**Kick-off: self-driving eight-row rice transplanter**

Contract planters and large rice farms cannot find enough drivers for the short planting season. They want a ride-on transplanter that works with its seat empty, under one supervisor, and still takes a rider. They buy through dealers, who must repair it at the field edge with hand tools. We plan 300 a year. It is a premium product: season-long reliability comes before price.

**Work**
- Eight rows, 300 mm apart, from standard mats of 580 x 280 x 30 mm, 6.5 kg wet.
- 1.4 m/s with hills 160 mm apart; root depth adjustable from 25 to 45 mm.
- Granular fertilizer in the mud, 30 to 60 mm beside each row.
- Aboard: sixteen mats being planted, eight spare, 80 kg of fertilizer, a 90 kg rider.
- Six hours without refuelling.

**Field**
- The hard pan lies 180 mm under the mud surface. Nothing on the chassis except the wheels may drag in the mud.
- Dry mass at most 1,150 kg.
- The planting gear stays level when the machine leans 5 degrees, and lifts at least 500 mm.
- Turning radius at most 1.7 m at the middle of the rear axle.
- It passes a gate and shed door 3.2 m wide and 3.2 m high.
- Air up to 40 °C, with water, mud and fertilizer everywhere; 2,000 working hours.
- A stone in one row must not break the planting gear.

**Control and safety**
- It follows corrected satellite positions. If these fail, a rider must be able to finish the field by eye.
- On a stop command, or loss of supply or data, the drive is in neutral and the brake applied within 1 s.
- ISO 18497 applies.

**Making it**
We are a farm machinery builder with our own cutting, forming, welding, machining, painting and assembly. The usual trade suppliers provide castings, forgings, gears, plastics, rubber, hydraulics, engines and electronics.

---

**What the mud and the rows demand**

At 1.4 m/s and 160 mm spacing, each row needs 8.75 hills a second. Mats, rider and fertilizer add about 326 kg to a dry machine that I aim to hold at 1,000 kg, so it works at 13 kN. If mud resists with 0.3 of that, an estimate, the wheels must pull 3.9 kN. I also estimate that 70 % of the weight rests on the rear axle, or 4.6 kN a side.

**Diesel or battery**

Six hours at about 10 kW takes 60 kWh, or 400 kg of battery at 150 Wh/kg. Replacing roughly 140 kg of engine, cooling and tank with that breaks the mass limit. I choose a 17 kW diesel and a bought hydrostatic transaxle, which gives stepless speed and a neutral that an actuator can find.

The propeller shaft gives 215 N m at 350 rpm (7.9 kW), and the planting shaft 60 N m at 310 rpm (1.9 kW). At 70 % hydrostatic efficiency that is 14 kW. The alternator adds about 1.4 kW. Two XPA belts on 140 mm pulleys run at 22 m/s, so 17 kW is a pull of about 390 N in each. A sprung roller keeps them tight as the engine moves on its rubber mounts.

**Wheels that leave the rows alone**

One rear tyre a side with the same total width, 168 mm, would leave only 66 mm to the nearest row. I use two narrow wheels a side, centred 600 and 900 mm from the middle. Their lugs are 84 mm wide, which leaves 108 mm to the nearest row. The front wheels run in the inner ruts.

A final drive of 17 and 60 teeth sets the rear axle 84 mm above the wheel centres. With the 3:1 bevel and 475 mm wheel radius, the pull is 215 x 3 x 60/17 / 0.475 = 4.8 kN. Front and rear must agree: 325/(3 x 2.42) = 44.8 mm of travel per radian of shaft, against 475 x 17/(3 x 60) = 44.9.

The worst case puts a whole side on its outer wheel:
- **Wheel shaft:** at the hub's mouth, 4.6 kN x 371 mm on a 46 mm hexagon gives about 170 MPa, so it is quenched and tempered 42CrMo4.
- **Outer wheel bearing:** it takes 4.6 x 471/78 = 28 kN, against 69 kN static.
- **Axle tube, 88.9 x 5:** it sees 115 MPa at its hanger, against a yield of 355 for S355.

These sums are static. Fatigue at the shaft's hexagon and at the hanger's weld has to be worked out before release.

**Turning on a short headland**

The inner front wheel turns 52 to 55 degrees, depending on the side, and the outer 34, about a centre 1.4 to 1.5 m from the middle. Both rear sides are driven solidly for traction, so a side clutch frees the inner pair in a turn.

I allow 400 N m at the steering sector. An electric motor alone would have to give 38 N m at the column at 100 rpm, all of its 400 W before losses. A hydraulic booster does the work instead, and the servo only guides it. The booster's 40 N m relief and the 10.5:1 sector give 420 N m. If one tie rod takes all of it, the ball stud's 16 mm neck sees about 210 MPa running straight and 300 near full lock. Two welded stops catch the sector at 36 degrees.

**Carrying the planter level**

A single 700 mm arm rising 500 mm would tilt the planter by 42 degrees and upset the mats. Parallel links of 700 mm keep it upright and lift it 600 mm. The planter, at an estimated 220 kg, and sixteen mats need 2.2 kN m with the links level. The 40 mm cylinder at 180 bar gives 22.6 kN on a lever of at least 135 mm, or 3.0 kN m.

The jointed drive shaft has the links' length and angle, so it needs no sliding joint. Its drive then passes through the hollow roll pin, and the planter can roll without disturbing it.

The seedling platform shuttles 140 mm each way. With mats it weighs about 154 kg, which gives 212 N m about the roll pin, and an estimated 277 N m when it also leans 6 degrees. A self-locking actuator of 2,500 N gives 289 N m at its worst angle, where its lever is about 116 mm.

**Two hills from every turn**

A crank-driven arm planting once a turn would need 525 rpm, with heavy shaking. A rotary case with two arms needs 262, and the drive gives 310.

Round gears would hold the tines at one angle all the way round. Elliptical gears of eccentricity 0.14 rock each arm 32 degrees either way, so the tine slices the mat and then sets the seedling upright. A cam draws back a push rod, and a spring fires it out over 16.6 mm with 35 N falling to 12. For some 73 g that takes about 9 ms without friction, or 17 degrees of turn.

The platform's self-reversing screw has a 28 mm lead, so each pick is 14 mm wide. At each end of the stroke a cam turns the feed rollers 27 degrees, which moves the mats 11 mm.

Four chain cases each drive two rows' cases. A 25 N m safety sprocket lets one pair stop on a stone and re-engages in time. The 14 mm hexagon shafts slide through sprockets and bearings without keys. At 60 N m they see about 116 MPa in torsion, away from pin holes.

**Depth, fertilizer and a line to steer by**

Three floats ride on the mud, and the centre one's angle controls the lift. Slots in their brackets allow root depths from 20 to 50 mm, as far as the lift can follow. Eight metering rollers and a blower feed openers 45 mm beside the rows. For a rider without satellites, a swinging arm marks the next pass 2,400 mm to the side. Its weight asks about 20 N m of a 25 N m motor.

**Tooling that 300 machines can pay for**

- **Rotary cases, covers and arms:** at 2,400 of each kind or hand a year, they are die-cast in A380 with 2 degrees of draft.
- **Elliptical gears:** 12,000 a year are sintered, since ordinary hobbing makes round gears.
- **Chain cases:** at 1,500 pairs, they use permanent moulds.
- **Final drive and steering cases:** they are sand-cast.
- **Body panels and mat lanes:** mostly vacuum-formed ASA, because injection tools this large would not pay.
- **Floats and tank:** rotomoulded.
- **Frame:** sawn tube and laser-cut plate, welded.

**Stopping, wiring and hoses**

Self-locking actuators with their own energy store work the pump, brake and clutches. They act when the stop loop opens, or supply or data fail. The pump lever needs 39 mm at 55 mm/s, or 0.7 s. The pedal brake is mechanical.

Steering, blower and markers sit behind a contactor; the safety actuators do not. Planting draws an estimated 44 A of the alternator's 60. Looms pass through grommets under the seat, follow the frame, and cross to the planter along the upper link. Eight flexible hoses carry fertilizer across the lift.

**Building and repairing it**

Each axle is bolted up on its pilots, then under the welded frame. Steering, engine, lift and wheels follow. The planter is built separately and hung on its roll pin, and tank, electrics and covers come last. Four screws free the front mask, and two more each bonnet half. With the seat, its cowl and the brake pedal's pad off, the middle floor lifts out over the lift valve and the rear end of the steering case. A tine changes with two screws.

**Check against the brief**

- **Rows, mats, speed:** met; 1.64 m/s and 10.3 hills a second. Hill quality is to be tested.
- **Depth:** missed beyond 35 mm on this pan. The slots allow 20 to 50 mm, but deeper planting needs the planter below the lift's working range. Changing depth also means loosening six bolts. The lift's working range must start at least 10 mm lower (45 - 35), with some travel beyond that to follow the mud. The levelling rotor then runs 10 mm deeper, and the openers must be welded 10 mm higher, since their mouths end only 6 mm above the mud and would plug; both have to be tested.
- **Fertilizer position:** met, 45 mm. Flow of damp granules is to be tested.
- **Load:** places for all mats and the rider; hopper filling is to be tested. Six tray leaves are screwed face down under the racks and add no places.
- **Refuelling:** met by calculation; about 34 litres at 4.8 l/h gives 7 h.
- **Dry mass:** not shown yet; about 1,000 kg is my aim, against 1,150. The masses of all parts have to be added up, and the machine is to be weighed.
- **Mud clearance:** met, but only 50 mm at the front knuckles. The lift's working range starts at this mud level, so shallower mud is a weak spot, which the lower range must cover too.
- **Lift:** met, 600 mm.
- **Levelling:** the range is met, 6 degrees. The force is to be tested, since the roll actuator has only 4 % in hand over an estimated load. That load must be worked out again from weighed parts, and the actuator's force or lever raised to suit.
- **Turning:** met, at most about 1.51 m.
- **Gate:** height met, 2.75 m. Width missed: 2.82 m over the guards, but about 4.06 m with the marker arms raised. They must be unpinned for a gate. Each arm needs a latched joint that folds its end and wheel by hand to less than 1.6 m from the middle; where it can fold clear of the spare trays, and whether the joint's weight stays within the motor's last 5 N m, has to be worked out.
- **Heat, water, mud and fertilizer, 2,000 hours, stones:** to be tested.
- **Following satellites:** receiver and steering servo are in the model; accuracy is to be tested.
- **Riding by eye:** to be tested. The markers are there, but the rider must also turn the servo by hand through its 30:1 reducer. Its drag at the steering wheel has to be worked out; if that is too heavy, the servo needs a release clutch, which the model lacks.
- **Stop within 1 s:** to be tested under load. By calculation the pump lever takes 0.7 s and the brake lever, with 35 mm to go, 0.64 s.
- **ISO 18497:** to be assessed. No sensor looks behind, so reversing relies on the supervisor. Obstacle sensors facing rearward must be added and tied into the stop loop, and a seat switch must lock out reversing with the seat empty until tests, with the planter down and raised, show that the machine stops short of a person.
- **Field repair:** to be tested with dealers.
- **Price:** not costed.

The model that follows does not yet have the lower lift range, the higher openers, the folding marker arms, the rear sensors or the seat switch. All five must come before its release.

design.py (build123d, millimetres) builds the pieces and their assembly, and ends with product, the parts list, where each made piece names the folder of its shop programs. Part 1 of 6:

FILE: design.py
"""Autonomous eight-row rice transplanter. +x is rearward, -y the left side; the origin is on the hard pan under the rear axle."""
import functools
import math
from collections import defaultdict

from build123d import *


# Field and wheels
ROW_PITCH, ROW_COUNT = 300, 8
WHEELBASE, TRACK, OUTER_TRACK = 1300, 1200, 1800
REAR_R, FRONT_R = 475, 325
REAR_RIM_R, FRONT_RIM_R = 412, 281
REAR_LUGS, FRONT_LUGS = 24, 20
FRONT_DISC_T, HUB_PLATE_T, SPOKE_WALL = 6, 10, 4

# Frame and body
RAIL_Y, RAIL_W, RAIL_H, RAIL_Z = 240, 40, 80, 790
RAIL_FRONT, RAIL_REAR = -2140, -35
CROSS_MEMBER_X = (-2050, -1260, -1100, -480)
LONG_BEARER_X, SHORT_BEARER_X = (-1250, -1015, -780), (-1900, -1575)
OUTRIGGER_X = (-700, -420)
FLOOR_Z, DECK_WALL, DECK_Y = 864, 4, 900
REAR_DECK_Z, COVER_WALL, HANDRAIL_D = 1150, 3, 28
BONNET_Y, HOOP_X, BONNET_SCREW_Z = 245, -1560, (930, 1220)
BONNET_ROWS = [(820, -2066, -1428), (990, -2076, -1414), (1160, -2040, -1384), (1330, -1945, -1346)]  # height, nose, tail
COOLING_HOLES = [(-230 + 36 * (k % 4), 60 + 36 * (k // 4)) for k in range(12)]
RADIATOR_CORE = (25, 255, 8, 378)  # ahead of the dash hoop and over the floor
RADIATOR_SLOTS = [(-RADIATOR_CORE[1] + x, -RADIATOR_CORE[1] + x + 98, z, z + 24, 8) for x in (13, 119) for z in range(RADIATOR_CORE[2] + 13, RADIATOR_CORE[3] - 30, 32)]
FILLER = (-725, 120)  # under the seat cushion
BONNET_TOP, HOOD_Z, HOOD_H, HOOD_WALL = 1263, 1270, 150, 2.5
SEAT_Z, COWL_X, SEAT_HOOP_X = 1215, -750, (-920, -650)

# Racks, mast and markers
POST_X, POST_Y, TRAY_Y = -1720, 760, 975
TIERS = [(-1710, 1935, 5), (-1705, 1705, 3), (-1700, 1505, 1), (-1640, 1175, 3)]  # middle of the carrier, and its tilt
TRAY_L, LEAF_L, TRAY_W, TRAY_H, RACK_ARM_X, TRAY_RIB_Y = 730, 630, 320, 38, 170, (-105, -35, 35, 105)
MAST_D, MAST_LINE = 25, [(-2115, 750), (-2040, 1380), (-1790, 2380)]
MARKER_X, MARKER_Y, MARKER_Z, CARRIER_X = -1395, 1280, 725, -1200
MARKER_LINE = [(0, 0), (0, 120), (170, 1100), (630, 1100), (630, 1030)]  # outward and up from the hub

# Drive line
AXLE_Z, GEARBOX_Y = 559, 130
FRONT_FLANGE = {"d": 124, "t": 8, "bore": 48, "circle": 96, "bolts": 4, "tube": 60}
REAR_FLANGE = {"d": 146, "t": 12, "bore": 72, "circle": 120, "bolts": 6, "tube": 88.9}
AXLE_TUBE_L, REAR_TUBE_L = 304, 256
KINGPIN_Y, KNUCKLE_BALL = 500, (-105, 35, 497)
FINAL_MODULE, FINAL_TEETH, FINAL_DEPTH = 4, (17, 60), 58
BEVEL_RATIO, KINGPIN_RATIO = 3, 2.42
CRANK_X, PUMP_X, BELT_Y, BELT_Z, PULLEY_D = -1855, -1300, -188, 675, 140
BELT_PITCH, PULLEY_W, TENSIONER_AT, TENSIONER_L, TENSIONER_D = 15, 35, (-1650, 600), 90, 76  # two SPA grooves, ISO 4183
LEVER_X, LEVER_Z, LEVER_L, ACTUATOR_L = -1050, (630, 510), 70, 300
SELECTOR_Y, SELECTOR_Z = -98, 655
PEDAL_AT, PEDAL_Y, PEDAL_T, PEDAL_TRAVEL, PEDAL_SLOT = (-1175, 650), 141, 10, 12, (-1235, -1160)
SMALL_HEX, LARGE_HEX, HEX_PLAY, KEY_W = 14, 22, 0.1, 5

# Steering
COLUMN_FOOT, COLUMN_TILT, COLUMN_L = (-1616, 0, 792), 15, 836
STEER_MODULE, PINION_TEETH, SECTOR_TEETH, SERVO_TEETH, STEER_SHIFT = 2, 12, 126, 40, 0.4
PITMAN_L, PITMAN_SPREAD, PITMAN_DROP, BALL_H, STEER_ARM_T = 118, 41, 235, 30, 15
STEER_RANGE, STEER_STOP_D, STEER_STOP_L, STEER_STOP_INSET = 36, 20, 39, 25  # the stops meet the sector's flanks so far in from its teeth
ARM_SEAT_HALF, ARM_BOLT_X, ARM_PIN_X, ARM_BOLT_Y, ARM_SEAT_T = 57, 22, 42, -65, 24  # the steering arm's seat on the knuckle

# Lift
LINK_L, LINK_TURN, LINK_Y, LINK_T, LIFT_RANGE = 700, -22, 56.5, 10, 51
UPPER_PIVOT, LOWER_PIVOT, CYLINDER_FOOT = (-10, 930), (40, 730), (-420, 790)
LIFT_CRANK, LIFT_CRANK_TURN = 150, -115
ROLL_Z, CARDAN_X = 375, 700

# Planter
BEAM_X, BEAM_Z, BEAM_W = 885, 283, 50
MUD_Z = 180  # the mud's surface, on which the floats ride
ROTARY_AT, ROTARY_TURN = (1240, 361), 75
PLANT_SPAN, PLANT_TEETH, PLANT_ECCENTRICITY = 45, 19, 0.14  # elliptical gears, each turning about a focus
ARM_TURN, TINE_L, TINE_SLANT = 231, 125, 4  # the arm rocks 32 degrees either side of its mean direction
ROD_Y, ROD_DEPTH, CAM_R, CAM_HALF, CAM_TURN = 28, 9, 21, 70, 210
LIGHT_CHAIN = {"pitch": 9.525, "teeth": 15, "links": 68, "roller": 6.35, "inside": 5.72, "plate": 8.2, "strands": (0,), "seat": 14, "wall": 14}  # ISO 606 06B-1
HEAVY_CHAIN = {"pitch": 12.7, "teeth": 12, "links": 36, "roller": 8.51, "inside": 7.75, "plate": 11.8, "strands": (-6.96, 6.96), "seat": 17, "wall": 6}  # ISO 606 08B-2
PLANT_CASE_TURN, JACK_CASE_TURN, ROTOR_CASE_TURN = 23.5, 131, 207
JACK_CASE_Y, ROTOR_CASE_Y = -213, -105
ROTARY_SPLIT, ROTARY_DEPTH, ARM_RIM = 110, 26, 141  # from the middle of a chain case
FLOAT_Y, STAY_Y, UPRIGHT_Y, UPRIGHT_D, UPRIGHT_SLOPE = (-600, 0, 600), (380, 1000), 620, 42, 55
FLOAT_H, FLOAT_PIVOT, FLOAT_STOP, FLOAT_SETTING = 40, (1150, 246), 50, 15

# Seedling platform: u runs up the slope from the guide rail's lip, n stands square on the lanes
LIP_AT, SLOPE = (1090, 347), 52
LANE_START, LANE_KNEE, LANE_END, LANE_BEND, LANE_BEND_R = 36, 694, 1125, 14, 600
EXTENSION_L, EXTENSION_KINK = 255, 9
ROLLER_U, ROLLER_N, ROLLER_D, BELT_W, BELT_OFFSET = (135, 435), -21, 44, 66, 70
SHUTTLE_STROKE, SHUTTLE_LEAD, SHUTTLE_Y = 280, 28, 270
RIB_Y, FEED_LEVER_L, FEED_CAM_L = (-570, 0, 570), 52, 47
RETAINER_AT, RETAINER_Y, BUFFER_AT = (740, 125), 55, (194, -82)

# Cable ways through the service tray and the dash
GROMMET_D, LOOM_X, LOOM_Y = 25, -845, (-160, -110, 50, 90, 130, 170)
DASH_LEADS, LAMP_LEAD = [(-175, 0), (-79, 85), (-79, -85), (-79, 0)], (40, 352)

# Fertilizer unit
HOPPER_X, HOPPER_Y, HOPPER_L, HOPPER_W, HOPPER_H = -225, 400, 780, 340, 280
DUCT_Z, METER_H, METER_PITCH, FUNNEL_TAPER, LID_CLIP_Y = 1200, 140, 200, 38, (160, 400, 640)

S235, S355, C45, STAINLESS = "mild steel S235", "structural steel S355", "steel C45", "stainless steel 304"
CRMO = "alloy steel 42CrMo4"  # bought quenched and tempered
A356, A380, A6063, A5052 = "aluminium A356", "aluminium A380", "aluminium 6063-T6", "aluminium 5052-H32"
DARK, WHITE, MUDDY, ZINC = "#232427 paint", "white paint", "#6f6258 paint", "zinc steel"
IVORY, BLUE, BLACK, SMOKE = "#f4f3ec plastic", "#2f3f8c plastic", "#1c1c1e plastic", "#3b3d3a plastic"
SIDES = (-1, 1)
X, Y, Z = Vector(1, 0, 0), Vector(0, 1, 0), Vector(0, 0, 1)
CUT = Mode.SUBTRACT


# ---------------------------------------------------------------- places

def polar(length, angle, start=(0, 0)):
    return start[0] + length * math.cos(math.radians(angle)), start[1] + length * math.sin(math.radians(angle))


def aim(origin, z_dir, x_dir):
    return Location(Plane(origin, x_dir, z_dir))


def across(point, y, way=1, turn=0):
    """At an (x, z) point, with its z along way * Y and its x turned from the rear upward."""
    c, s = polar(1, turn)
    return aim((point[0], y, point[1]), Y * way, (c, 0, s))


def lengthwise(x, y, z, way=1):
    """With its z along way * X and its y upward."""
    return aim((x, y, z), X * way, Y * way)


def outward(x, y, z):
    """Left and right, each with its z pointing away from the middle and its y upward."""
    return [aim((x, s * y, z), Y * s, X * -s) for s in SIDES]


def both(x, y, z):
    return [Pos(x, s * y, z) for s in SIDES]


def spot(place, x=0, y=0, z=0):
    return (place * Pos(x, y, z)).position


def heading(place, direction=Z):
    return spot(place, *direction) - place.position


def upper(s, n=0):
    """(u, n) of a point s beyond the lanes' knee and n above their upper floor."""
    return polar(n, 90 - LANE_BEND, polar(s, -LANE_BEND, (LANE_KNEE, 0)))


def profile(u, n, y):
    """On the platform, with x up the slope, y square to it and z across the machine."""
    return across(LIP_AT, y, 1, 180 - SLOPE) * Pos(u, n)


def on_slope(u, n, y, tilt=0):
    """On the platform, with x up the slope and z square to it."""
    return profile(u, n, y) * Rot(0, 0, tilt) * Rot(-90, 0, 0)


def bolt_circle(place, flange):
    return [place * Pos(*polar(flange["circle"] / 2, 360 / flange["bolts"] * (k + 0.5))) for k in range(flange["bolts"])]


HERE, FLIP = Location(), Rot(180, 0, 0)
HANDS = ("left", "right")
ROWS = [(k - (ROW_COUNT - 1) / 2) * ROW_PITCH for k in range(ROW_COUNT)]
HALF_WIDTH = ROW_COUNT * ROW_PITCH / 2
RAIL_IN, RAIL_OUT, RAIL_TOP, RAIL_LOW = RAIL_Y - RAIL_W / 2, RAIL_Y + RAIL_W / 2, RAIL_Z + RAIL_H / 2, RAIL_Z - RAIL_H / 2
BEARER_Z = RAIL_TOP + 15


# ---------------------------------------------------------------- parts list and fastenings

PIECES, SHAPE, AT, ON = {}, {}, defaultdict(list), defaultdict(list)
SEATS, HOLES, SETS, PINNED, RIVETED = defaultdict(list), defaultdict(list), {}, [], []


def enter(name, places, on):
    """Adds copies of a piece, shared evenly among the bodies named, and gives their names."""
    bodies = [on] if isinstance(on, str) else list(on)
    first = len(AT[name])
    AT[name] += places
    ON[name] += [bodies[k * len(bodies) // len(places)] for k in range(len(places))]
    return [f"{name}-{k + 1}" for k in range(first, len(AT[name]))]


def piece(name, entry, places, on):
    def listed(function):
        PIECES[name], SHAPE[name] = entry, functools.cache(function)
        enter(name, places if isinstance(places, list) else [places], on)
        return SHAPE[name]
    return listed


def made(name, material, finish, places, on="chassis", **more):
    return piece(name, {"folder": name.lower().replace(" ", "_"), "material": material, "finish": finish, **more}, places, on)


def bought(name, sold_as, material, finish, grams, places, on="chassis", **more):
    return piece(name, {"bought": sold_as, "material": material, "finish": finish, "grams": grams, **more}, places, on)


def handed(name):
    return [f"{hand} {name}" for hand in HANDS]


def standard(name, entry, shape, places, on):
    PIECES[name] = entry
    SHAPE.setdefault(name, functools.cache(shape))
    return enter(name, places, on)


PITCH = {3: 0.5, 4: 0.7, 5: 0.8, 6: 1, 8: 1.25, 10: 1.5, 12: 1.75, 14: 2}
CLEARANCE = {3: 3.4, 4: 4.5, 4.8: 6, 5: 5.5, 6: 6.6, 8: 9, 10: 11, 12: 14, 14: 16}
SCREW_STANDARD = {"Bolt": "ISO4017 M", "Cap screw": "ISO4762 M", "Tapping screw": "TAPPING "}
TAPPING_PILOT, SHOULDER_L = 3.8, 20.2
SHOULDER_SCREWS = {"Shoulder screw": (10, 8, 13, 16, 7, 5, 28), "Shoulder screw 12": (12, 10, 16, 18, 8, 6, 40)}  # shoulder, thread and its length, head and its height, key, grams


def fasten(tag, kind, d, length, seats, through, into=None, on="chassis"):
    """A set of screws, each bearing on a seat; the pieces named get their clearance and tapped holes from it. Machine screws and nuts are set with thread locker."""
    size = f"{d}x{length}"
    name = f"{kind} {size}" if kind == "Tapping screw" else f"{kind} M{size}"
    SETS[tag] = standard(name, {"bought": SCREW_STANDARD[kind] + size}, lambda: make_screw(kind, d, length), seats, on)
    for target in through:
        SEATS[target] += [(seat, CLEARANCE[d], length, False) for seat in seats]
    for target in [into] if isinstance(into, str) else into or []:
        SEATS[target] += [(seat, d if d in PITCH else TAPPING_PILOT, length, d in PITCH) for seat in seats]


def tapping(tag, seats, through, into, on="chassis"):
    fasten(tag, "Tapping screw", 4.8, 13, seats, through, into, on)


def nuts(tag, d, seats, on="chassis"):
    SETS[tag] = standard(f"Nut M{d}", {"bought": f"ISO4032 M{d}"}, lambda: make_nut(d), seats, on)


def sleeved(seats, d, length, *tubes):
    """Places for sleeves that are welded through box tubes, so that a bolt clamps solid steel."""
    for tube in tubes:
        SEATS[tube] += [(seat, d, length, False) for seat in seats]
    return [seat * Pos(0, 0, -length) for seat in seats]


def rivet_nuts(tag, seats, into, on="chassis"):
    """A full thread in a thin wall."""
    thread = {"male": False, "d": 6, "pitch": PITCH[6], "from": [0, 0, 0], "to": [0, 0, -14]}
    entry = {"bought": "closed-end knurled rivet nut M6 for a 9 hole, flush head, sealing", "material": "steel", "finish": ZINC, "grams": 5, "threads": [thread]}
    SETS[tag] = standard("Rivet nut", entry, make_rivet_nut, seats, on)
    SEATS[into] += [(seat, 9, 8, False) for seat in seats]
    RIVETED.append((tag, into))


def pivots(tag, seats, into, on, name="Shoulder screw"):
    """Shoulder screws, ISO 7379, on which an eye 20 wide turns."""
    shoulder, d, length, *head, grams = SHOULDER_SCREWS[name]
    thread = {"male": True, "d": d, "pitch": PITCH[d], "from": [0, 0, -SHOULDER_L], "to": [0, 0, -SHOULDER_L - length]}
    entry = {"bought": f"shoulder screw ISO 7379 {shoulder} x 20, M{d}", "material": "steel", "finish": ZINC, "grams": grams, "threads": [thread]}
    SETS[tag] = standard(name, entry, lambda: make_shoulder_screw(shoulder, d, length, *head), [seat * Pos(0, 0, SHOULDER_L) for seat in seats], on)
    SEATS[into] += [(seat, d, length, True) for seat in seats]


def cross_pins(tag, d, length, centres, hubs, shaft, on, solid=False):
    """Spring pins, ISO 8752, or solid grooved pins, ISO 8742, through a hub and its shaft, along the y of each centre."""
    seats = [centre * Rot(-90, 0, 0) * Pos(0, 0, length / 2) for centre in centres]
    if solid:
        entry = {"bought": f"grooved pin ISO 8742 {d} x {length}", "material": "steel", "finish": ZINC, "grams": round(d * d * length / 162, 1)}
        SETS[tag] = standard(f"Grooved pin {d}x{length}", entry, lambda: make_grooved_pin(d, length), seats, on)
    else:
        entry = {"bought": f"spring pin ISO 8752 {d} x {length}", "material": "spring steel", "finish": "blackened steel", "grams": round(d * d * length / 250, 1)}
        SETS[tag] = standard(f"Spring pin {d}x{length}", entry, lambda: make_spring_pin(d, length), seats, on)
    for target in (*hubs, shaft):
        SEATS[target] += [(seat * Pos(0, 0, 4), d, length + 8, False) for seat in seats]
    PINNED.append((tag, hubs, shaft))


def anchor_pins(tag, seats, into, on):
    """Headed pins pressed 6 deep, for a spring's hook or a lever's rest."""
    entry = {"bought": "spring post 6 x 20, headed, press-in", "material": "steel", "finish": ZINC, "grams": 6}
    SETS[tag] = standard("Anchor pin", entry, make_anchor_pin, seats, on)
    SEATS[into] += [(seat, 6, 6, False) for seat in seats]


def screw_holes(builder, name):
    """Cuts the holes of all the screws and pins that are listed for a piece."""
    blank, done, drills = builder.part, set(), []
    box = blank.bounding_box(optimal=False)
    for place in AT[name]:
        back = place.inverse()
        for seat, d, length, tapped in SEATS[name]:
            local = back * seat
            top, tip = local.position, spot(local, z=-length)
            key = (d, *(round(v, 1) for v in (*top, *tip)))
            if key in done or any(min(a, b) > high or max(a, b) < low for a, b, low, high in zip(top, tip, box.min, box.max)):
                continue
            done.add(key)
            way = (tip - top).normalized()
            walls = sorted(t for point, _ in blank.find_intersection_points(Axis(top, way)) if (t := (point - top).dot(way)) > -0.5)
            if not walls or walls[0] > length - 0.5:
                continue
            depth = length + (2.5 * PITCH[d] if tapped else 1)
            beyond = [t for t in walls[1::2] if length <= t < depth + d]
            depth = beyond[0] + 2 if beyond else depth
            drills.append(local * Pos(0, 0, -depth) * Solid.make_cylinder(d / 2, depth + 0.4))
            blind = sum(t < depth for t in walls) % 2 == 1
            if blind and tapped:
                core = (d - PITCH[d]) / 2
                drills.append(local * FLIP * Pos(0, 0, depth) * Solid.make_cylinder(core, 2 * PITCH[d]))
            HOLES[name].append({"top": top, "way": way, "d": d, "walls": [t for t in walls if t < depth] + [depth] * blind, "tapped": tapped, "blind": blind})
    if drills:
        add(drills, mode=CUT)


def copies(name):
    return [place * SHAPE[name]() for place in AT[name]]


# ---------------------------------------------------------------- features that many pieces share

STOCK, PATHS, TURNS, COILS = {}, {}, {}, {}


def outline(points, radius=0):
    area = sum(a[0] * b[1] - b[0] * a[1] for a, b in zip(points, [*points[1:], points[0]]))
    face = Face(Wire.make_polygon(points if area > 0 else points[::-1]))
    return face.fillet_2d(radius, face.vertices()) if radius else face


def oblong(x0, x1, y0, y1, radius=0):
    return outline([(x0, y0), (x1, y0), (x1, y1), (x0, y1)], radius)


def disc(d, at=(0, 0)):
    return Face(Wire.make_circle(d / 2, Plane((*at, 0), X, Z)))


def arc(r, start, sweep_by, centre=(0, 0)):
    return Edge.make_three_point_arc(*[polar(r, start + f * sweep_by, centre) for f in (0, 0.5, 1)])


def hexagon_points(flats, at=(0, 0)):
    return [polar(flats / math.sqrt(3), 60 * k, at) for k in range(6)]


def hexagon(flats, at=(0, 0)):
    return outline(hexagon_points(flats, at))


def wrapped(circles):
    """The outline of a band drawn round circles (x, y, r), taken anticlockwise; one with a negative r presses on it from outside."""
    pairs = list(zip(circles, circles[1:] + circles[:1]))
    normals = [math.degrees(math.atan2(b[1] - a[1], b[0] - a[0]) - math.acos((a[2] - b[2]) / math.dist(a[:2], b[:2]))) for a, b in pairs]
    edges = []
    for (a, b), n, n_next in zip(pairs, normals, normals[1:] + normals[:1]):
        edges += [Edge.make_line(polar(a[2], n, a), polar(b[2], n, b)), arc(b[2], n, (n_next - n) % math.copysign(360, b[2]), b)]
    return Face(Wire(edges))


def pad(sketch, z0, z1, at=HERE, mode=Mode.ADD, taper=0):
    """Extrudes a sketch from z0 to z1 of a place."""
    way = heading(at) * math.copysign(1, z1 - z0)
    faces = [face if face.normal_at().dot(way) > 0 else -face for face in (at * Pos(0, 0, z0) * sketch).faces()]
    for face in faces:
        extrude(face, abs(z1 - z0), mode=mode, taper=taper)


def block(x0, x1, y0, y1, z0, z1, radius=0):
    with BuildPart() as part:
        pad(oblong(x0, x1, y0, y1), z0, z1)
        if radius:
            fillet(part.edges(), radius)
    return part.part


def plate(name, sketch, thickness, *openings):
    """A flat piece from z = 0 up, with its openings and screw holes."""
    with BuildPart() as part:
        pad(sketch, 0, thickness)
        for opening in openings:
            pad(opening, 0, thickness, mode=CUT)
        screw_holes(part, name)
    return part.part


def box_tube(name, w, h, wall, length):
    STOCK[name] = {"type": "box", "w": w, "h": h, "wall": wall, "r": wall + 1}
    bore = oblong(wall - w / 2, w / 2 - wall, wall - h / 2, h / 2 - wall, 1)
    return plate(name, oblong(-w / 2, w / 2, -h / 2, h / 2, wall + 1), length, bore)


def round_tube(name, d, wall, length):
    STOCK[name] = {"type": "tube", "d": d, "wall": wall} if wall else {"type": "round", "d": d}
    return plate(name, disc(d), length, *([disc(d - 2 * wall)] if wall else []))


def hex_bar(name, flats, length):
    STOCK[name] = {"type": "hex", "af": flats}
    return plate(name, hexagon(flats), length)


def extrusion(name, points, length, *voids):
    STOCK[name] = {"type": "polygon", "outline": points, "holes": list(voids)}
    return plate(name, outline(points), length, *map(outline, voids))


def rounded_path(points, radii):
    """Straights and tangent arcs along corner points."""
    points, edges = [Vector(p) for p in points], []
    start = points[0]
    for before, corner, after, radius in zip(points, points[1:], points[2:], radii):
        a, b = (corner - before).normalized(), (after - corner).normalized()
        half = math.radians(a.get_angle(b)) / 2
        leg, crown = radius * math.tan(half), corner + (b - a).normalized() * radius * (1 / math.cos(half) - 1)
        edges += [Edge.make_line(start, corner - a * leg), Edge.make_three_point_arc(corner - a * leg, crown, corner + b * leg)]
        start = corner + b * leg
    return [*edges, Edge.make_line(start, points[-1])]


def beside(points, radius, shift):
    """The rounded path that runs a distance to the left of a flat one."""
    points = [Vector(p) for p in points]
    ways = [(b - a).normalized() for a, b in zip(points, points[1:])]
    turns = list(zip([ways[0], *ways], [*ways, ways[-1]]))
    moved = [p + Z.cross(a + b) * (shift / (1 + a.dot(b))) for p, (a, b) in zip(points, turns)]
    return rounded_path(moved, [radius - shift * math.copysign(1, a.cross(b).Z) for a, b in turns[1:-1]])


def band(points, thickness, radius):
    """The section of a bent strip about its middle line; radius is the inner one."""
    left, right = (beside(points, radius + thickness / 2, s * thickness / 2) for s in SIDES)
    return Face(Wire([*left, Edge.make_line(left[-1] @ 1, right[-1] @ 1), *right[::-1], Edge.make_line(right[0] @ 0, left[0] @ 0)]))


def folded(name, points, thickness, radius, width):
    """A strip bent along a middle line in XY, its width centred on z."""
    PATHS[name] = {"points": points, "thickness": thickness, "radius": radius, "width": width}
    with BuildPart() as part:
        pad(band(points, thickness, radius), -width / 2, width / 2)
        screw_holes(part, name)
    return part.part


def bent(name, points, d, wall, radius):
    """A tube or rod bent along corner points."""
    PATHS[name] = {"points": points, "d": d, "wall": wall, "radius": radius}
    path = Wire(rounded_path(points, [radius] * len(points)))
    with BuildPart() as part:
        with BuildSketch(Plane(points[0], z_dir=Vector(points[1]) - Vector(points[0]))):
            Circle(d / 2)
            if wall:
                Circle(d / 2 - wall, mode=CUT)
        sweep(path=path)
        screw_holes(part, name)
    return part.part


def turned(name, steps, bore=0, start=0, edge=0.5, socket=0):
    """A round piece along z from steps (diameter, z where it ends), its ends chamfered; socket is a hexagon right through."""
    TURNS[name] = {"steps": steps, "bore": bore, "start": start, "edge": edge}
    points, z = [(bore / 2 + edge * bool(bore), start)], start
    for d, end in steps:
        points += [(d / 2, z), (d / 2, end)]
        z = end
    (r0, _), (r1, _) = points[1], points[-1]
    points[1:2] = [(r0 - edge, start), (r0, start + edge)]
    points[-1:] = [(r1, z - edge), (r1 - edge, z), (bore / 2 + edge * bool(bore), z)]
    if bore:
        points += [(bore / 2, z - edge), (bore / 2, start + edge)]
    with BuildPart() as part:
        with BuildSketch(Plane.XZ):
            Polygon(*dict.fromkeys(points), align=None)
        revolve()
        if socket:
            pad(hexagon(socket), start, z, mode=CUT)
        screw_holes(part, name)
    return part.part


def ring(outer, inner, width):
    return turned("", [(outer, width)], inner, edge=0.3)


def inner_ring(d, width, bore=0, socket=0, play=0):
    return turned("", [(d + play, width / 3 - play / 2), (d + 6 + play, 2 * width / 3 + play / 2), (d + play, width)], bore, edge=0.3, socket=socket)


def outer_ring(outer, d, width, play=0.06):
    with BuildPart() as part:
        add(ring(outer, d + 0.1, width))
        add(inner_ring(d, width, play=play), mode=CUT)
    return part.part


def coil(name, wire, outer, coils, free, fitted, ends="closed"):
    COILS[name] = {"wire": wire, "outer": outer, "active_coils": coils, "free_length": free, "fitted_length": fitted, "ends": ends}
    return plate("", disc(outer), fitted, disc(outer - 2 * wire))


def keyseat(floor, start, end):
    """Cuts a round-ended slot for a key along z, on the +x side of a shaft."""
    pad(wrapped([(0, z, KEY_W / 2) for z in (start, end)]), floor, floor + 10, lengthwise(0, 0, 0), CUT)


def toothed(module, teeth, shift=0.0, backlash=0.2, at=polar):
    """Involute teeth of 20 degrees, one of them on +x; at(r, angle) lays them along the pitch curve."""
    pitch_r, pressure = module * teeth / 2, math.radians(20)
    base, tip, root = pitch_r * math.cos(pressure), pitch_r + module * (1 + shift), pitch_r - module * (1.25 - shift)
    thick = (module * (math.pi / 2 + 2 * shift * math.tan(pressure)) - backlash / 2) / (2 * pitch_r)

    def half(r):
        roll = math.acos(min(base / r, 1))
        return math.degrees(thick + math.tan(pressure) - pressure - math.tan(roll) + roll)

    fillet_leg = module * min(0.28, 0.14 + 2.4 / teeth)
    knee = root + fillet_leg
    low = max(base, knee)
    foot = half(low) + math.degrees(fillet_leg / root)
    radii, step = [low + (tip - low) * f for f in (0, 0.06, 0.28, 0.65, 1)], 360 / teeth
    edges = []
    for a in (step * k for k in range(teeth)):
        for s in SIDES:
            edges += [Edge.make_three_point_arc(*[at(r, a + s * half(r)) for r in part]) for part in (radii[:3], radii[2:])]
            flank = [at(root, a + s * foot), *[at(r, a + s * half(low)) for r in sorted({knee, low})]]
            edges += [Edge.make_line(p, q) for p, q in zip(flank, flank[1:])]
        for r, start, by in ((tip, a - half(tip), 2 * half(tip)), (root, a + foot, step - 2 * foot)):
            edges.append(Edge.make_three_point_arc(*[at(r, start + f * by) for f in (0, 0.5, 1)]))
    return Face(Wire(edges))


def mound(sketch, depth, edge, draft, inset=0):
    """The body of a formed cover, from its rim at z = 0 up; with an inset, the room under a wall of that thickness."""
    with BuildSketch() as rim:
        add(sketch)
        if inset:
            offset(amount=-inset / math.cos(math.radians(draft)))
    with BuildPart() as part:
        pad(rim.sketch, 0, depth - inset, taper=draft)
        fillet(part.faces().sort_by(Axis.Z)[-1].edges(), edge - inset)
    return part.part


FORMS = {}
SEAM = 0.2  # between the trimmed rim of a cover and what it stands over


def formed(name, body, wall, *holes, trim=0):
    """A shell of even wall: body(0) less body(wall), its rim trimmed back, with round holes (x, y, d) cut down through it."""
    FORMS[name] = (body, wall, *holes)
    with BuildPart() as part:
        add(body(0))
        add(body(wall), mode=CUT)
        if trim:
            split(bisect_by=Plane.XY.offset(trim))
        for x, y, d in holes:
            pad(disc(d, (x, y)), -1, 500, mode=CUT)
        screw_holes(part, name)
    return part.part


CASTINGS, CAST_DRAFT = {}, 2


def casting(circles, depth, wall, ears, ear, bosses, stock):
    """Half a gear case as cast: a tub below its rim at z = 0, with ears (x, y, angle) of size (r, thickness), and bosses (x, y, d, top, cored d, cored floor)."""
    with BuildPart() as part:
        add(FLIP * Pos(0, 0, -stock) * mound(wrapped([(x, -y, r) for x, y, r in circles[::-1]]), depth + stock, wall + 1.5, CAST_DRAFT))
        for x, y, angle in ears:
            pad(wrapped([(x, y, ear[0]), (*polar(-2 * ear[0], angle, (x, y)), 1.4 * ear[0])]), stock, -ear[1], taper=CAST_DRAFT)
        with BuildPart(mode=CUT):
            add(FLIP * Pos(0, 0, -stock) * mound(wrapped([(x, -y, r - wall) for x, y, r in circles[::-1]]), depth + stock - wall, 1.5, CAST_DRAFT))
            for x, y, d, top, _, _ in bosses:
                add(Pos(x, y, -depth) * Solid.make_cone(d / 2 + (depth - top) * math.tan(math.radians(CAST_DRAFT)), d / 2, depth - top), mode=CUT)
        for x, y, _, top, cored, floor in bosses:
            if cored:
                pad(disc(cored, (x, y)), -top, -floor, mode=CUT, taper=CAST_DRAFT)
    return part.part


def case_half(name, bores, **shape):
    """The casting with its rim faced, its seats (x, y, d, depth) bored and its screw holes cut."""
    CASTINGS[name] = (casting(**shape), shape, bores)
    with BuildPart() as part:
        add(CASTINGS[name][0])
        split(bisect_by=Plane.XY, keep=Keep.BOTTOM)
        for x, y, d, depth in bores:
            pad(disc(d, (x, y)), 0, -depth, mode=CUT)
        screw_holes(part, name)
    return part.part


# ---------------------------------------------------------------- standard fasteners

HEX_HEAD = {6: (10, 4, 5.2), 8: (13, 5.3, 6.8), 10: (16, 6.4, 8.4), 12: (18, 7.5, 10.8), 14: (21, 8.8, 12.8)}  # across flats, head, nut
CAP_HEAD = {3: (5.5, 3, 2.5), 4: (7, 4, 3), 4.8: (9.5, 3.7, 3), 5: (8.5, 5, 4), 6: (10, 6, 5)}  # diameter, height, key


def make_screw(kind, d, length):
    with BuildPart() as part:
        pad(disc(d), -length, 0)
        if kind == "Bolt":
            pad(hexagon(HEX_HEAD[d][0]), 0, HEX_HEAD[d][1])
        else:
            head, height, key = CAP_HEAD[d]
            pad(disc(head), 0, height)
            pad(hexagon(key), height / 2, height, mode=CUT)
    return part.part


def make_nut(d):
    return plate("", hexagon(HEX_HEAD[d][0]), HEX_HEAD[d][2], disc(d))


def make_rivet_nut():
    with BuildPart() as part:
        pad(disc(9), -17, 0)
        pad(disc(6), -14, 0, mode=CUT)
    return part.part


def make_shoulder_screw(shoulder, d, length, head, height, key):
    with BuildPart() as part:
        add(turned("", [(d, -SHOULDER_L), (shoulder - 0.05, 0), (head, height)], start=-SHOULDER_L - length))
        pad(hexagon(key), 3, height, mode=CUT)
    return part.part


def make_spring_pin(d, length):
    return turned("", [(d, 0)], d * 0.6, -length, 0.2)


def make_grooved_pin(d, length):
    return turned("", [(d, 0)], start=-length, edge=0.2)


def make_anchor_pin():
    return turned("", [(6.04, 14), (10.5, 17.5)], start=-6)


def make_circlip(groove, thickness, back, lug, hole, wide, gap):
    """DIN 471, sprung into its groove."""
    inner, aside = groove / 2, (gap + wide) / 2
    with BuildPart() as part:
        with BuildSketch() as flat:
            with Locations((0, 0.2 * back)):
                Circle(inner + 0.8 * back)
            with Locations((-aside, -0.6 * inner), (aside, -0.6 * inner)):
                Rectangle(wide, inner + lug, align=(Align.CENTER, Align.MAX))
            Circle(inner + lug, mode=Mode.INTERSECT)
            Circle(inner, mode=CUT)
            Rectangle(gap, inner + 2 * lug, align=(Align.CENTER, Align.MAX), mode=CUT)
            fillet(flat.vertices(), 0.15 * back)
            down = math.sqrt((inner + lug - hole) ** 2 - aside ** 2)
            with Locations((-aside, -down), (aside, -down)):
                Circle(hole / 2, mode=CUT)
        extrude(amount=thickness)
    return part.part


def make_clip(groove, outer, thickness):
    return plate("", disc(outer), thickness, disc(groove), outline([(0, -0.44 * groove), (outer, -0.5 * groove), (outer, 0.5 * groove), (0, 0.44 * groove)]))


# ---------------------------------------------------------------- main frame (MIG welded)

@made("Frame rail", S355, DARK, [lengthwise(RAIL_FRONT, s * RAIL_Y, RAIL_Z) for s in SIDES])
def make_frame_rail():
    return box_tube("Frame rail", RAIL_W, RAIL_H, 3, RAIL_REAR - RAIL_FRONT)


@made("Cross member", S235, DARK, [outward(x, -RAIL_IN, RAIL_Z)[1] for x in CROSS_MEMBER_X])
def make_cross_member():
    return box_tube("Cross member", RAIL_W, RAIL_H, 3, 2 * RAIL_IN)


@made("Middle bearer", S235, DARK, outward(CROSS_MEMBER_X[0], -165, BEARER_Z)[1])
def make_middle_bearer():
    return box_tube("Middle bearer", 30, 30, 2, 330)


@made("Floor bearer", S235, DARK, [outward(x, -165, RAIL_TOP + 12.5)[1] for x in CROSS_MEMBER_X[1:3]])
def make_floor_bearer():
    return box_tube("Floor bearer", 25, 25, 2, 330)


MIDDLE_FLOOR_X = -1230


def pedal_slot(margin):
    return PEDAL_SLOT[0] - margin - MIDDLE_FLOOR_X, PEDAL_SLOT[1] + margin - MIDDLE_FLOOR_X, PEDAL_Y - 9, PEDAL_Y + 9, 4


@made("Floor plate", A5052, "aluminium", Pos(MIDDLE_FLOOR_X, 0, RAIL_TOP + 25))
def make_floor_plate():
    """Carries the driver's feet, and lifts out with the floor to bare the steering and the lift valve"""
    return plate("Floor plate", oblong(-186, 186, -206, 206, 15), 5, oblong(*pedal_slot(0)))


@made("Long bearer", S355, DARK, [p for x in LONG_BEARER_X for p in outward(x, RAIL_Y - 2, BEARER_Z)])
def make_long_bearer():
    return box_tube("Long bearer", 50, 30, 2, 630)


@made("Short bearer", S355, DARK, [p for x in SHORT_BEARER_X for p in outward(x, RAIL_Y - 2, BEARER_Z)])
def make_short_bearer():
    return box_tube("Short bearer", 50, 30, 2, 465)


@made("Gusset", S355, DARK, [lengthwise(x + 10 - 2 * s, s * RAIL_OUT, RAIL_TOP, s) for x in LONG_BEARER_X + SHORT_BEARER_X for s in SIDES])
def make_gusset():
    return plate("Gusset", outline([(0, 0), (160, 0), (160, -10), (10, -72), (0, -72)]), 4)


@made("Long stringer", S235, DARK, [lengthwise(x + 25, s * y, BEARER_Z) for x in SHORT_BEARER_X for y in (400, 540, 680) for s in SIDES])
def make_long_stringer():
    return box_tube("Long stringer", 20, 30, 1.5, SHORT_BEARER_X[1] - SHORT_BEARER_X[0] - 50)


@made("Short stringer", S235, DARK, [lengthwise(x + 25, s * y, BEARER_Z) for x in LONG_BEARER_X[:2] for y in (450, 650, 850) for s in SIDES])
def make_short_stringer():
    return box_tube("Short stringer", 20, 30, 1.5, LONG_BEARER_X[1] - LONG_BEARER_X[0] - 50)


CAP_Y, REAR_POST_Y = DECK_Y - COVER_WALL - 8, 345
REAR_ARM_Z = REAR_DECK_Z - DECK_WALL - 15


@made("Outrigger", S355, DARK, outward(OUTRIGGER_X[0], -CAP_Y, BEARER_Z)[1])
def make_outrigger():
    return box_tube("Outrigger", 30, 30, 2.5, 2 * CAP_Y)


@made("Rear bearer", S355, DARK, outward(OUTRIGGER_X[1], -REAR_POST_Y - 25, BEARER_Z)[1])
def make_rear_bearer():
    return box_tube("Rear bearer", 30, 30, 2.5, 2 * REAR_POST_Y + 50)


@made("Deck post", S355, DARK, [p for x in OUTRIGGER_X for p in both(x, REAR_POST_Y, BEARER_Z + 15)])
def make_deck_post():
    return box_tube("Deck post", 30, 30, 2.5, REAR_ARM_Z - BEARER_Z - 30)


@made("Deck arm", S355, DARK, [p for x in OUTRIGGER_X for p in outward(x, REAR_POST_Y - 20, REAR_ARM_Z)])
def make_deck_arm():
    return box_tube("Deck arm", 30, 30, 2, CAP_Y - REAR_POST_Y + 20)


@made("Rear stringer", S235, DARK, [lengthwise(OUTRIGGER_X[0] + 15, s * y, REAR_ARM_Z) for y in (390, 530, 670, 810) for s in SIDES])
def make_rear_stringer():
    return box_tube("Rear stringer", 20, 30, 1.5, OUTRIGGER_X[1] - OUTRIGGER_X[0] - 30)


@made("Tube cap", S235, DARK, [p for x, z in ((OUTRIGGER_X[0], BEARER_Z), (OUTRIGGER_X[0], REAR_ARM_Z), (OUTRIGGER_X[1], REAR_ARM_Z)) for p in outward(x, CAP_Y, z)])
def make_tube_cap():
    return plate("Tube cap", oblong(-15, 15, -15, 15, 3.5), 8)


@made("Front plate", S235, DARK, lengthwise(RAIL_FRONT, 0, RAIL_Z, -1))
def make_front_plate():
    return plate("Front plate", oblong(-380, 380, -RAIL_H / 2, RAIL_H / 2, 10), 4, disc(GROMMET_D, (-LOOM_Y[-1], 0)))


@made("Skid plate", S235, DARK, across((RAIL_FRONT + 3, RAIL_LOW), 0, -1))
def make_skid_plate():
    return folded("Skid plate", [(21, -1.5), (0, -1.5), (0, -120), (50, -165), (120, -165)], 3, 4, 860)


BOSS_L = 62
RACK_COVER_Z = (1480, 1690)


@made("Cover boss", S235, DARK, [lengthwise(RAIL_FRONT - 4, s * 330, RAIL_Z + 18, -1) for s in SIDES] + [p * FLIP for z in RACK_COVER_Z for p in outward(POST_X, POST_Y - 20, z)])
def make_cover_boss():
    return round_tube("Cover boss", 16, 0, BOSS_L)


@made("Bonnet boss", S235, DARK, [p for z in BONNET_SCREW_Z for p in outward(HOOP_X, RAIL_IN, z)])
def make_bonnet_boss():
    return round_tube("Bonnet boss", 16, 0, BONNET_Y - COVER_WALL - RAIL_IN)


DASH_Z = HOOD_Z + HOOD_H - HOOD_WALL
COLUMN = Pos(*COLUMN_FOOT) * Rot(0, COLUMN_TILT, 0)
DASH_ON_COLUMN = (DASH_Z - COLUMN_FOOT[2]) / math.cos(math.radians(COLUMN_TILT))
DASH_COLUMN_X = spot(COLUMN, z=DASH_ON_COLUMN).X


@made("Dash hoop", S235, DARK, lengthwise(HOOP_X, 0, RAIL_Z + 5))
def make_dash_hoop():
    y, top = RAIL_IN - 3, DASH_Z - 8 - RAIL_Z - 5
    return folded("Dash hoop", [(-y, 0), (-y, top - 125), (-105, top), (105, top), (y, top - 125), (y, 0)], 6, 15, 40)


@made("Dash plate", S235, DARK, Pos(DASH_COLUMN_X, 0, DASH_Z - 5))
def make_dash_plate():
    return plate("Dash plate", outline([(-215, -70), (-160, -115), (-20, -115), (30, -60), (30, 60), (-20, 115), (-160, 115), (-215, 70)], 10), 5, disc(22), *[disc(16, lead) for lead in DASH_LEADS])


@made("Seat hoop", S235, DARK, [lengthwise(x, 0, RAIL_Z) for x in SEAT_HOOP_X])
def make_seat_hoop():
    y, top = RAIL_IN - 4, SEAT_Z - DECK_WALL - 4 - RAIL_Z
    return folded("Seat hoop", [(-y, 0), (-y, top), (y, top), (y, 0)], 8, 16, 40)


TRAY_X = -712


@made("Service tray", S235, DARK, Pos(TRAY_X, 0, FLOOR_Z - 4))
def make_service_tray():
    return plate("Service tray", oblong(-308, 308, 8 - RAIL_IN, RAIL_IN - 8, 10), 4, *[disc(GROMMET_D, (LOOM_X - TRAY_X, y)) for y in LOOM_Y])


@made("Step", S355, WHITE, [Pos(sum(LONG_BEARER_X[1:]) / 2, s * DECK_Y, RAIL_TOP - 11) * Rot(0, 0, 90 - 90 * s) for s in SIDES])
def make_step():
    half = (LONG_BEARER_X[2] - LONG_BEARER_X[1]) / 2
    leg = [(-140, 0), (25, 0), (105, -280)]
    return bent("Step", [(-half, *p) for p in leg] + [(half, *p) for p in leg[::-1]], 22, 2, 45)


@made("Handrail", S355, WHITE, [Pos(OUTRIGGER_X[0], s * (DECK_Y + HANDRAIL_D / 2), BEARER_Z) for s in SIDES])
def make_handrail():
    span = OUTRIGGER_X[1] - OUTRIGGER_X[0]
    return bent("Handrail", [(0, 0, -30), (0, 0, 790), (span, 0, 790), (span, 0, 255)], HANDRAIL_D, 4, 2 * HANDRAIL_D)


HANDRAIL_BOLTS = [p * Pos(0, 0, 8 + COVER_WALL + HANDRAIL_D) for p in AT["Tube cap"]]
fasten("handrail", "Bolt", 8, 40, HANDRAIL_BOLTS, [], "Tube cap")


@made("Handrail sleeve", S355, WHITE, sleeved(HANDRAIL_BOLTS, 14, HANDRAIL_D + COVER_WALL, "Handrail"))
def make_handrail_sleeve():
    """Welded in, it makes good the bolt's hole, and bears on the frame through the fender"""
    return round_tube("Handrail sleeve", 14, 2.5, HANDRAIL_D + COVER_WALL)


sleeved(HANDRAIL_BOLTS, 15, HANDRAIL_D + COVER_WALL, "Left fender", "Right fender")


@made("Centre pointer", CRMO, DARK, Pos(RAIL_FRONT + 4, 0, RAIL_Z - 20))
def make_centre_pointer():
    return bent("Centre pointer", [(0, 0, 0), (0, 0, 135), (-65, 0, 175), (-65, 0, 690)], 8, 0, 20)


# ---------------------------------------------------------------- floor, bonnet and seat

def treaded(sketch, ribs):
    """The body of a floor panel with raised tread ribs (x0, x1, y)."""
    depth = FLOOR_Z - RAIL_TOP

    def body(inset):
        with BuildPart() as part:
            add(mound(sketch, depth, 10, 5, inset))
            with BuildSketch(Plane.XY.offset(depth - inset)):
                for x0, x1, y in ribs:
                    add(oblong(x0, x1, y - 13, y + 13))
            extrude(amount=3, taper=72)
        return part.part
    return body


def side_deck(name, s):
    edge = [(RAIL_FRONT + 2, RAIL_IN + 2), (RAIL_FRONT + 2, 450), (-1990, 725), (-1480, 725), (-1330, DECK_Y), (-738, DECK_Y), (-738, RAIL_IN + 2)]
    ribs = [(-1860, -1600, y) for y in range(330, 700, 70)] + [(-1215, -850, y) for y in range(365, 850, 70)] + [(-1520, -1290, y) for y in range(330, 700, 70)]
    return formed(name, treaded(outline([(x + WHEELBASE, s * y) for x, y in edge], 25), [(a + WHEELBASE, b + WHEELBASE, s * y) for a, b, y in ribs]), DECK_WALL, trim=SEAM)


@made("Left deck", "ASA", IVORY, Pos(-WHEELBASE, 0, RAIL_TOP))
def make_left_deck():
    return side_deck("Left deck", -1)


@made("Right deck", "ASA", IVORY, Pos(-WHEELBASE, 0, RAIL_TOP))
def make_right_deck():
    return side_deck("Right deck", 1)


@made("Middle floor", "ASA", IVORY, Pos(MIDDLE_FLOOR_X, 0, RAIL_TOP))
def make_middle_floor():
    with BuildPart() as part:
        add(formed("Middle floor", treaded(oblong(-200, 200, -RAIL_IN, RAIL_IN, 25), [(-150, 150, y) for y in (-170, -70, 0, 70, 170)]), DECK_WALL, trim=SEAM))
        pad(oblong(*pedal_slot(3)), 0, 50, mode=CUT)
    return part.part


@made("Nose panel", "ASA", IVORY, Pos(CROSS_MEMBER_X[0], 0, RAIL_TOP))
def make_nose_panel():
    return formed("Nose panel", lambda inset: mound(oblong(-78, 45, -190, 190, 25), FLOOR_Z - RAIL_TOP, 10, 5, inset), DECK_WALL, trim=SEAM)


tapping("deck", [p for xs, ys in ((LONG_BEARER_X[:2], (330, 820)), (SHORT_BEARER_X, (300, 660)), (CROSS_MEMBER_X[:3], (120,))) for x in xs for y in ys for p in both(x, y, FLOOR_Z)],
        ["Left deck", "Right deck", "Middle floor", "Floor plate", "Nose panel"], ["Long bearer", "Short bearer", "Middle bearer", "Floor bearer"])


@made("Rear deck", "ASA", IVORY, [across((OUTRIGGER_X[0], REAR_DECK_Z), s * 574, -1) for s in SIDES])
def make_rear_deck():
    return folded("Rear deck", [(-102, FLOOR_Z - REAR_DECK_Z + 1), (-66, -DECK_WALL / 2), (370, -DECK_WALL / 2)], DECK_WALL, 20, 526)


tapping("rear deck", [p for x in OUTRIGGER_X for y in (400, 750) for p in both(x, y, REAR_DECK_Z)], ["Rear deck"], "Deck arm")
FENDER_DEPTH = 61
FENDER = [(-116, 2), (-74, 294), (372, 294), (372, 212), (120, 212), (52, -64), (-35, -64), (-35, 2)]


def fender(name, s):
    return formed(name, lambda inset: mound(outline([(-s * x, z) for x, z in FENDER], 20), FENDER_DEPTH, 8, 3, inset), COVER_WALL)


@made("Left fender", "ASA", IVORY, outward(OUTRIGGER_X[0], DECK_Y - FENDER_DEPTH, FLOOR_Z)[0])
def make_left_fender():
    return fender("Left fender", -1)


@made("Right fender", "ASA", IVORY, outward(OUTRIGGER_X[0], DECK_Y - FENDER_DEPTH, FLOOR_Z)[1])
def make_right_fender():
    return fender("Right fender", 1)


SONAR_Y, BUMPER_DEPTH = 220, BOSS_L + 4 + COVER_WALL


@made("Bumper", "ASA", IVORY, lengthwise(RAIL_FRONT, 0, RAIL_Z + 18, -1))
def make_bumper():
    return formed("Bumper", lambda inset: mound(oblong(-455, 455, -68, 68, 45), BUMPER_DEPTH, 32, 5, inset), COVER_WALL, *[(s * SONAR_Y, 0, 24) for s in SIDES], trim=0.5)


fasten("bumper", "Cap screw", 6, 16, [p * Pos(0, 0, BOSS_L + COVER_WALL) for p in AT["Cover boss"][:2]], ["Bumper"], "Cover boss")


def bonnet_plan(nose, tail, inset, whole=False):
    """Half the bonnet's outline from above, about the dash hoop; whole gives both halves."""
    y, front, back = BONNET_Y - inset, nose - HOOP_X + inset, tail - HOOP_X - inset
    corners = [(front + y * math.tan(math.radians(12)), y), (back - y * math.tan(math.radians(4)), y)]
    radii = [200 - inset, 100 - inset]
    if not whole:
        return Wire([*rounded_path([(front, 0), *corners, (back, 0)], radii), Edge.make_line((back, 0), (front, 0))])
    side = ((corners[0][0] + corners[1][0]) / 2 + 30, y)
    points = [side, corners[1], (back, 0), *[(x, -y) for x, _ in corners[::-1]], (front, 0), corners[0], side]
    return Wire(rounded_path(points, [radii[1], 600 - inset, *radii[::-1], 300 - inset, radii[0]]))


@functools.cache
def bonnet_body(inset):
    """The right half, standing as on the machine and running past both rims."""
    return Solid.make_loft([Pos(0, 0, z - FLOOR_Z) * bonnet_plan(nose, tail, inset) for z, nose, tail in BONNET_ROWS])


def bonnet_half(name, s):
    def body(inset):
        lying = bonnet_body(inset).rotate(Axis.X, 90)
        return lying if s > 0 else lying.mirror(Plane.XZ)

    FORMS[name] = (body, COVER_WALL)
    with BuildPart() as part:
        add(body(0))
        pad(oblong(-600, 300, -s * SEAM, -s * (BONNET_TOP - FLOOR_Z)), 0.5, 300, mode=Mode.INTERSECT)
        add(body(COVER_WALL), mode=CUT)
        for vent in [oblong(x0, x1, -z1, -z0, r) for x0, x1, z0, z1, r in RADIATOR_SLOTS] if s > 0 else [disc(16, hole) for hole in COOLING_HOLES]:
            pad(vent, 200, 300, mode=CUT)
        if s > 0:
            pad(disc(16), 420, 520, lengthwise(0, -LAMP_LEAD[1], LAMP_LEAD[0], -1), CUT)
        screw_holes(part, name)
    return part.part


@made("Left bonnet", "ASA", BLUE, across((HOOP_X, FLOOR_Z), 0, -1))
def make_left_bonnet():
    return bonnet_half("Left bonnet", -1)


@made("Right bonnet", "ASA", BLUE, across((HOOP_X, FLOOR_Z), 0, 1))
def make_right_bonnet():
    return bonnet_half("Right bonnet", 1)


fasten("bonnet", "Cap screw", 6, 12, [p * Pos(0, 0, BONNET_Y - RAIL_IN) for p in AT["Bonnet boss"]], ["Left bonnet", "Right bonnet"], "Bonnet boss")
MASK_GAP, FOAM_TAPE = 0.5, 1  # the rivet nuts' heads under the front mask, and the tape under the headlamp
LAMP = (320, 385, 190)  # lower and upper edge over the floor, and half the width
MASK = [(10, 95), (300, 170), (LAMP[0] - 5, LAMP[2] + 4), (LAMP[1] + 5, LAMP[2] + 4)]  # heights over the floor, and half its width there
MASK_SCREWS = [(z, s * 35) for z in (45, 230) for s in SIDES]


@functools.cache
def nose_body(proud):
    """The whole bonnet grown by a thickness, lying with its nose up."""
    half = bonnet_body(-proud)
    return (half + half.mirror(Plane.XZ)).rotate(Axis.Y, 90)


def nose_skin(sketch, under, thickness):
    with BuildPart() as part:
        add(nose_body(under + thickness))
        pad(sketch, 200, 600, mode=Mode.INTERSECT)
        add(nose_body(under), mode=CUT)
    return part.part


def on_nose(z, y):
    """Under the mask and on it, with z square to the bonnet's nose."""
    point, normal = max(nose_body(MASK_GAP).find_intersection_points(Axis((z, y, 0), Z)), key=lambda hit: hit[0].Z)
    over = max((hit - point).dot(normal) for hit, _ in nose_body(MASK_GAP + COVER_WALL).find_intersection_points(Axis(point, normal)))
    return [NOSE * aim(point + normal * height, normal, Y.cross(normal)) for height in (-0.05, over)]


NOSE = Pos(HOOP_X, 0, FLOOR_Z) * Rot(0, -90, 0)
MASK_SEATS = [on_nose(*screw) for screw in MASK_SCREWS]
rivet_nuts("left mask nuts", [seat[0] for seat in MASK_SEATS[::2]], "Left bonnet")
rivet_nuts("right mask nuts", [seat[0] for seat in MASK_SEATS[1::2]], "Right bonnet")
fasten("mask", "Cap screw", 6, 12, [seat[1] for seat in MASK_SEATS], ["Front mask"])


@made("Front mask", "ASA", IVORY, NOSE)
def make_front_mask():
    """Comes off with the headlamp by four screws; each bonnet half then slides out from under the hood by two more."""
    FORMS["Front mask"] = (lambda inset: nose_body(MASK_GAP + COVER_WALL - inset), COVER_WALL)
    with BuildSketch() as face:
        add(outline(MASK + [(z, -y) for z, y in MASK[::-1]]))
        fillet(face.vertices().filter_by(lambda v: abs(v.X - MASK[1][0]) < 1), 6)
    with BuildPart() as part:
        add(nose_skin(face.sketch, MASK_GAP, COVER_WALL))
        pad(disc(16, LAMP_LEAD[::-1]), 200, 600, mode=CUT)
        screw_holes(part, "Front mask")
    return part.part


def lamp_outline(inset=0):
    low, high, half = LAMP
    return oblong(low + inset, high - inset, inset - half, half - inset)

@bought("Lamp tape", "double-sided acrylic foam tape, 1 thick, as a frame", "foam", BLACK, 8, NOSE, flexible=True)
def make_lamp_tape():
    with BuildPart() as part:
        add(nose_skin(lamp_outline(), MASK_GAP + COVER_WALL, FOAM_TAPE))
        pad(lamp_outline(15), 200, 600, mode=CUT)
    return part.part


@bought("Headlamp", "LED headlamp bar 12 V 20 W, with plug", "PC", "#c9ced6 plastic", 500, NOSE)
def make_headlamp():
    return nose_skin(lamp_outline(), MASK_GAP + COVER_WALL + FOAM_TAPE, 9)


HOOD_CROWN_X, HOOD_PLATEAU = 100, 0.54


@functools.cache
def hood_body(inset):
    """Sections that shrink toward the flat dash on a quarter ellipse."""
    rows = []
    for step in (8, 22, 36, 50, 64, 76, 86):
        c, s = polar(1, step)
        size, lean = HOOD_PLATEAU + (1 - HOOD_PLATEAU) * c / polar(1, 8)[0], math.atan2(s, 1.25 * c)
        height = HOOD_H * (s - polar(1, 8)[1]) / (polar(1, 86)[1] - polar(1, 8)[1])
        drop = {8: 0, 86: inset}.get(step, inset * math.sin(lean))
        plan = bonnet_plan(-1996, -1352, -9 + inset * math.cos(lean) / size, True)
        rows.append(Pos(0, 0, height - drop) * plan.scale(size, about=(HOOD_CROWN_X, 0, 0)))
    return Solid.make_loft(rows)


@made("Hood", "ASA", IVORY, Pos(HOOP_X, 0, HOOD_Z))
def make_hood():
    return formed("Hood", hood_body, HOOD_WALL, (DASH_COLUMN_X - HOOP_X, 0, 46), *[(DASH_COLUMN_X - HOOP_X + x, y, 16) for x, y in DASH_LEADS])


DASH = Pos(DASH_COLUMN_X, 0, HOOD_Z + HOOD_H)


def dash_unit(name, half, *solids):
    """A bought control on a base with a screw at each end."""
    with BuildPart() as part:
        pad(oblong(-22, 22, -half, half, 8), 0, 4.5)
        add(solids)
        screw_holes(part, name)
    return part.part


@bought("Display", "7 inch CAN guidance terminal 12 V 10 W", "ABS", BLACK, 900, DASH * Pos(-175, 0))
def make_display():
    return dash_unit("Display", 75, block(-12, 12, -30, 30, 2, 70), Pos(0, 0, 55) * Rot(0, -30, 0) * block(-18, 18, -105, 105, 0, 135, 12))


@bought("Stop button", "emergency stop station, 40 mm mushroom, 2 NC contacts", "PC", "#c0281e plastic", 180, DASH * Pos(-85, 85) * Rot(0, 0, 90))
def make_stop_button():
    return dash_unit("Stop button", 42, turned("", [(42, 36), (22, 48), (40, 62)], start=2, edge=4))


@bought("Speed lever", "single-axis CAN speed lever with friction hold", "PA6-GF30", "#7c2a28 plastic", 450, DASH * Pos(-85, -85) * Rot(0, 0, 90))
def make_speed_lever():
    stalk = Pos(0, 0, 25) * aim((0, 0, 0), (-0.62, -1, 0.27), (1, -0.62, 0))
    return dash_unit("Speed lever", 42, block(-20, 20, -22, 22, 2, 45, 6), stalk * turned("", [(12, 330), (36, 395)], edge=5))


@bought("Key switch", "key switch off-run-start, 12 V 30 A, on a base", "PA6-GF30", BLACK, 130, DASH * Pos(*DASH_LEADS[3]))
def make_key_switch():
    return dash_unit("Key switch", 38, turned("", [(34, 32)], start=2, edge=3), block(-11, 11, -2, 2, 30, 54, 1.5))


DASH_UNITS = {"Display": 60, "Stop button": 33, "Speed lever": 33, "Key switch": 29}
DASH_SCREWS = [AT[n][0] * Pos(0, s * y, 4.5) for n, y in DASH_UNITS.items() for s in SIDES]
fasten("dash", "Cap screw", 5, 12, DASH_SCREWS, [*DASH_UNITS, "Hood"], "Dash plate")
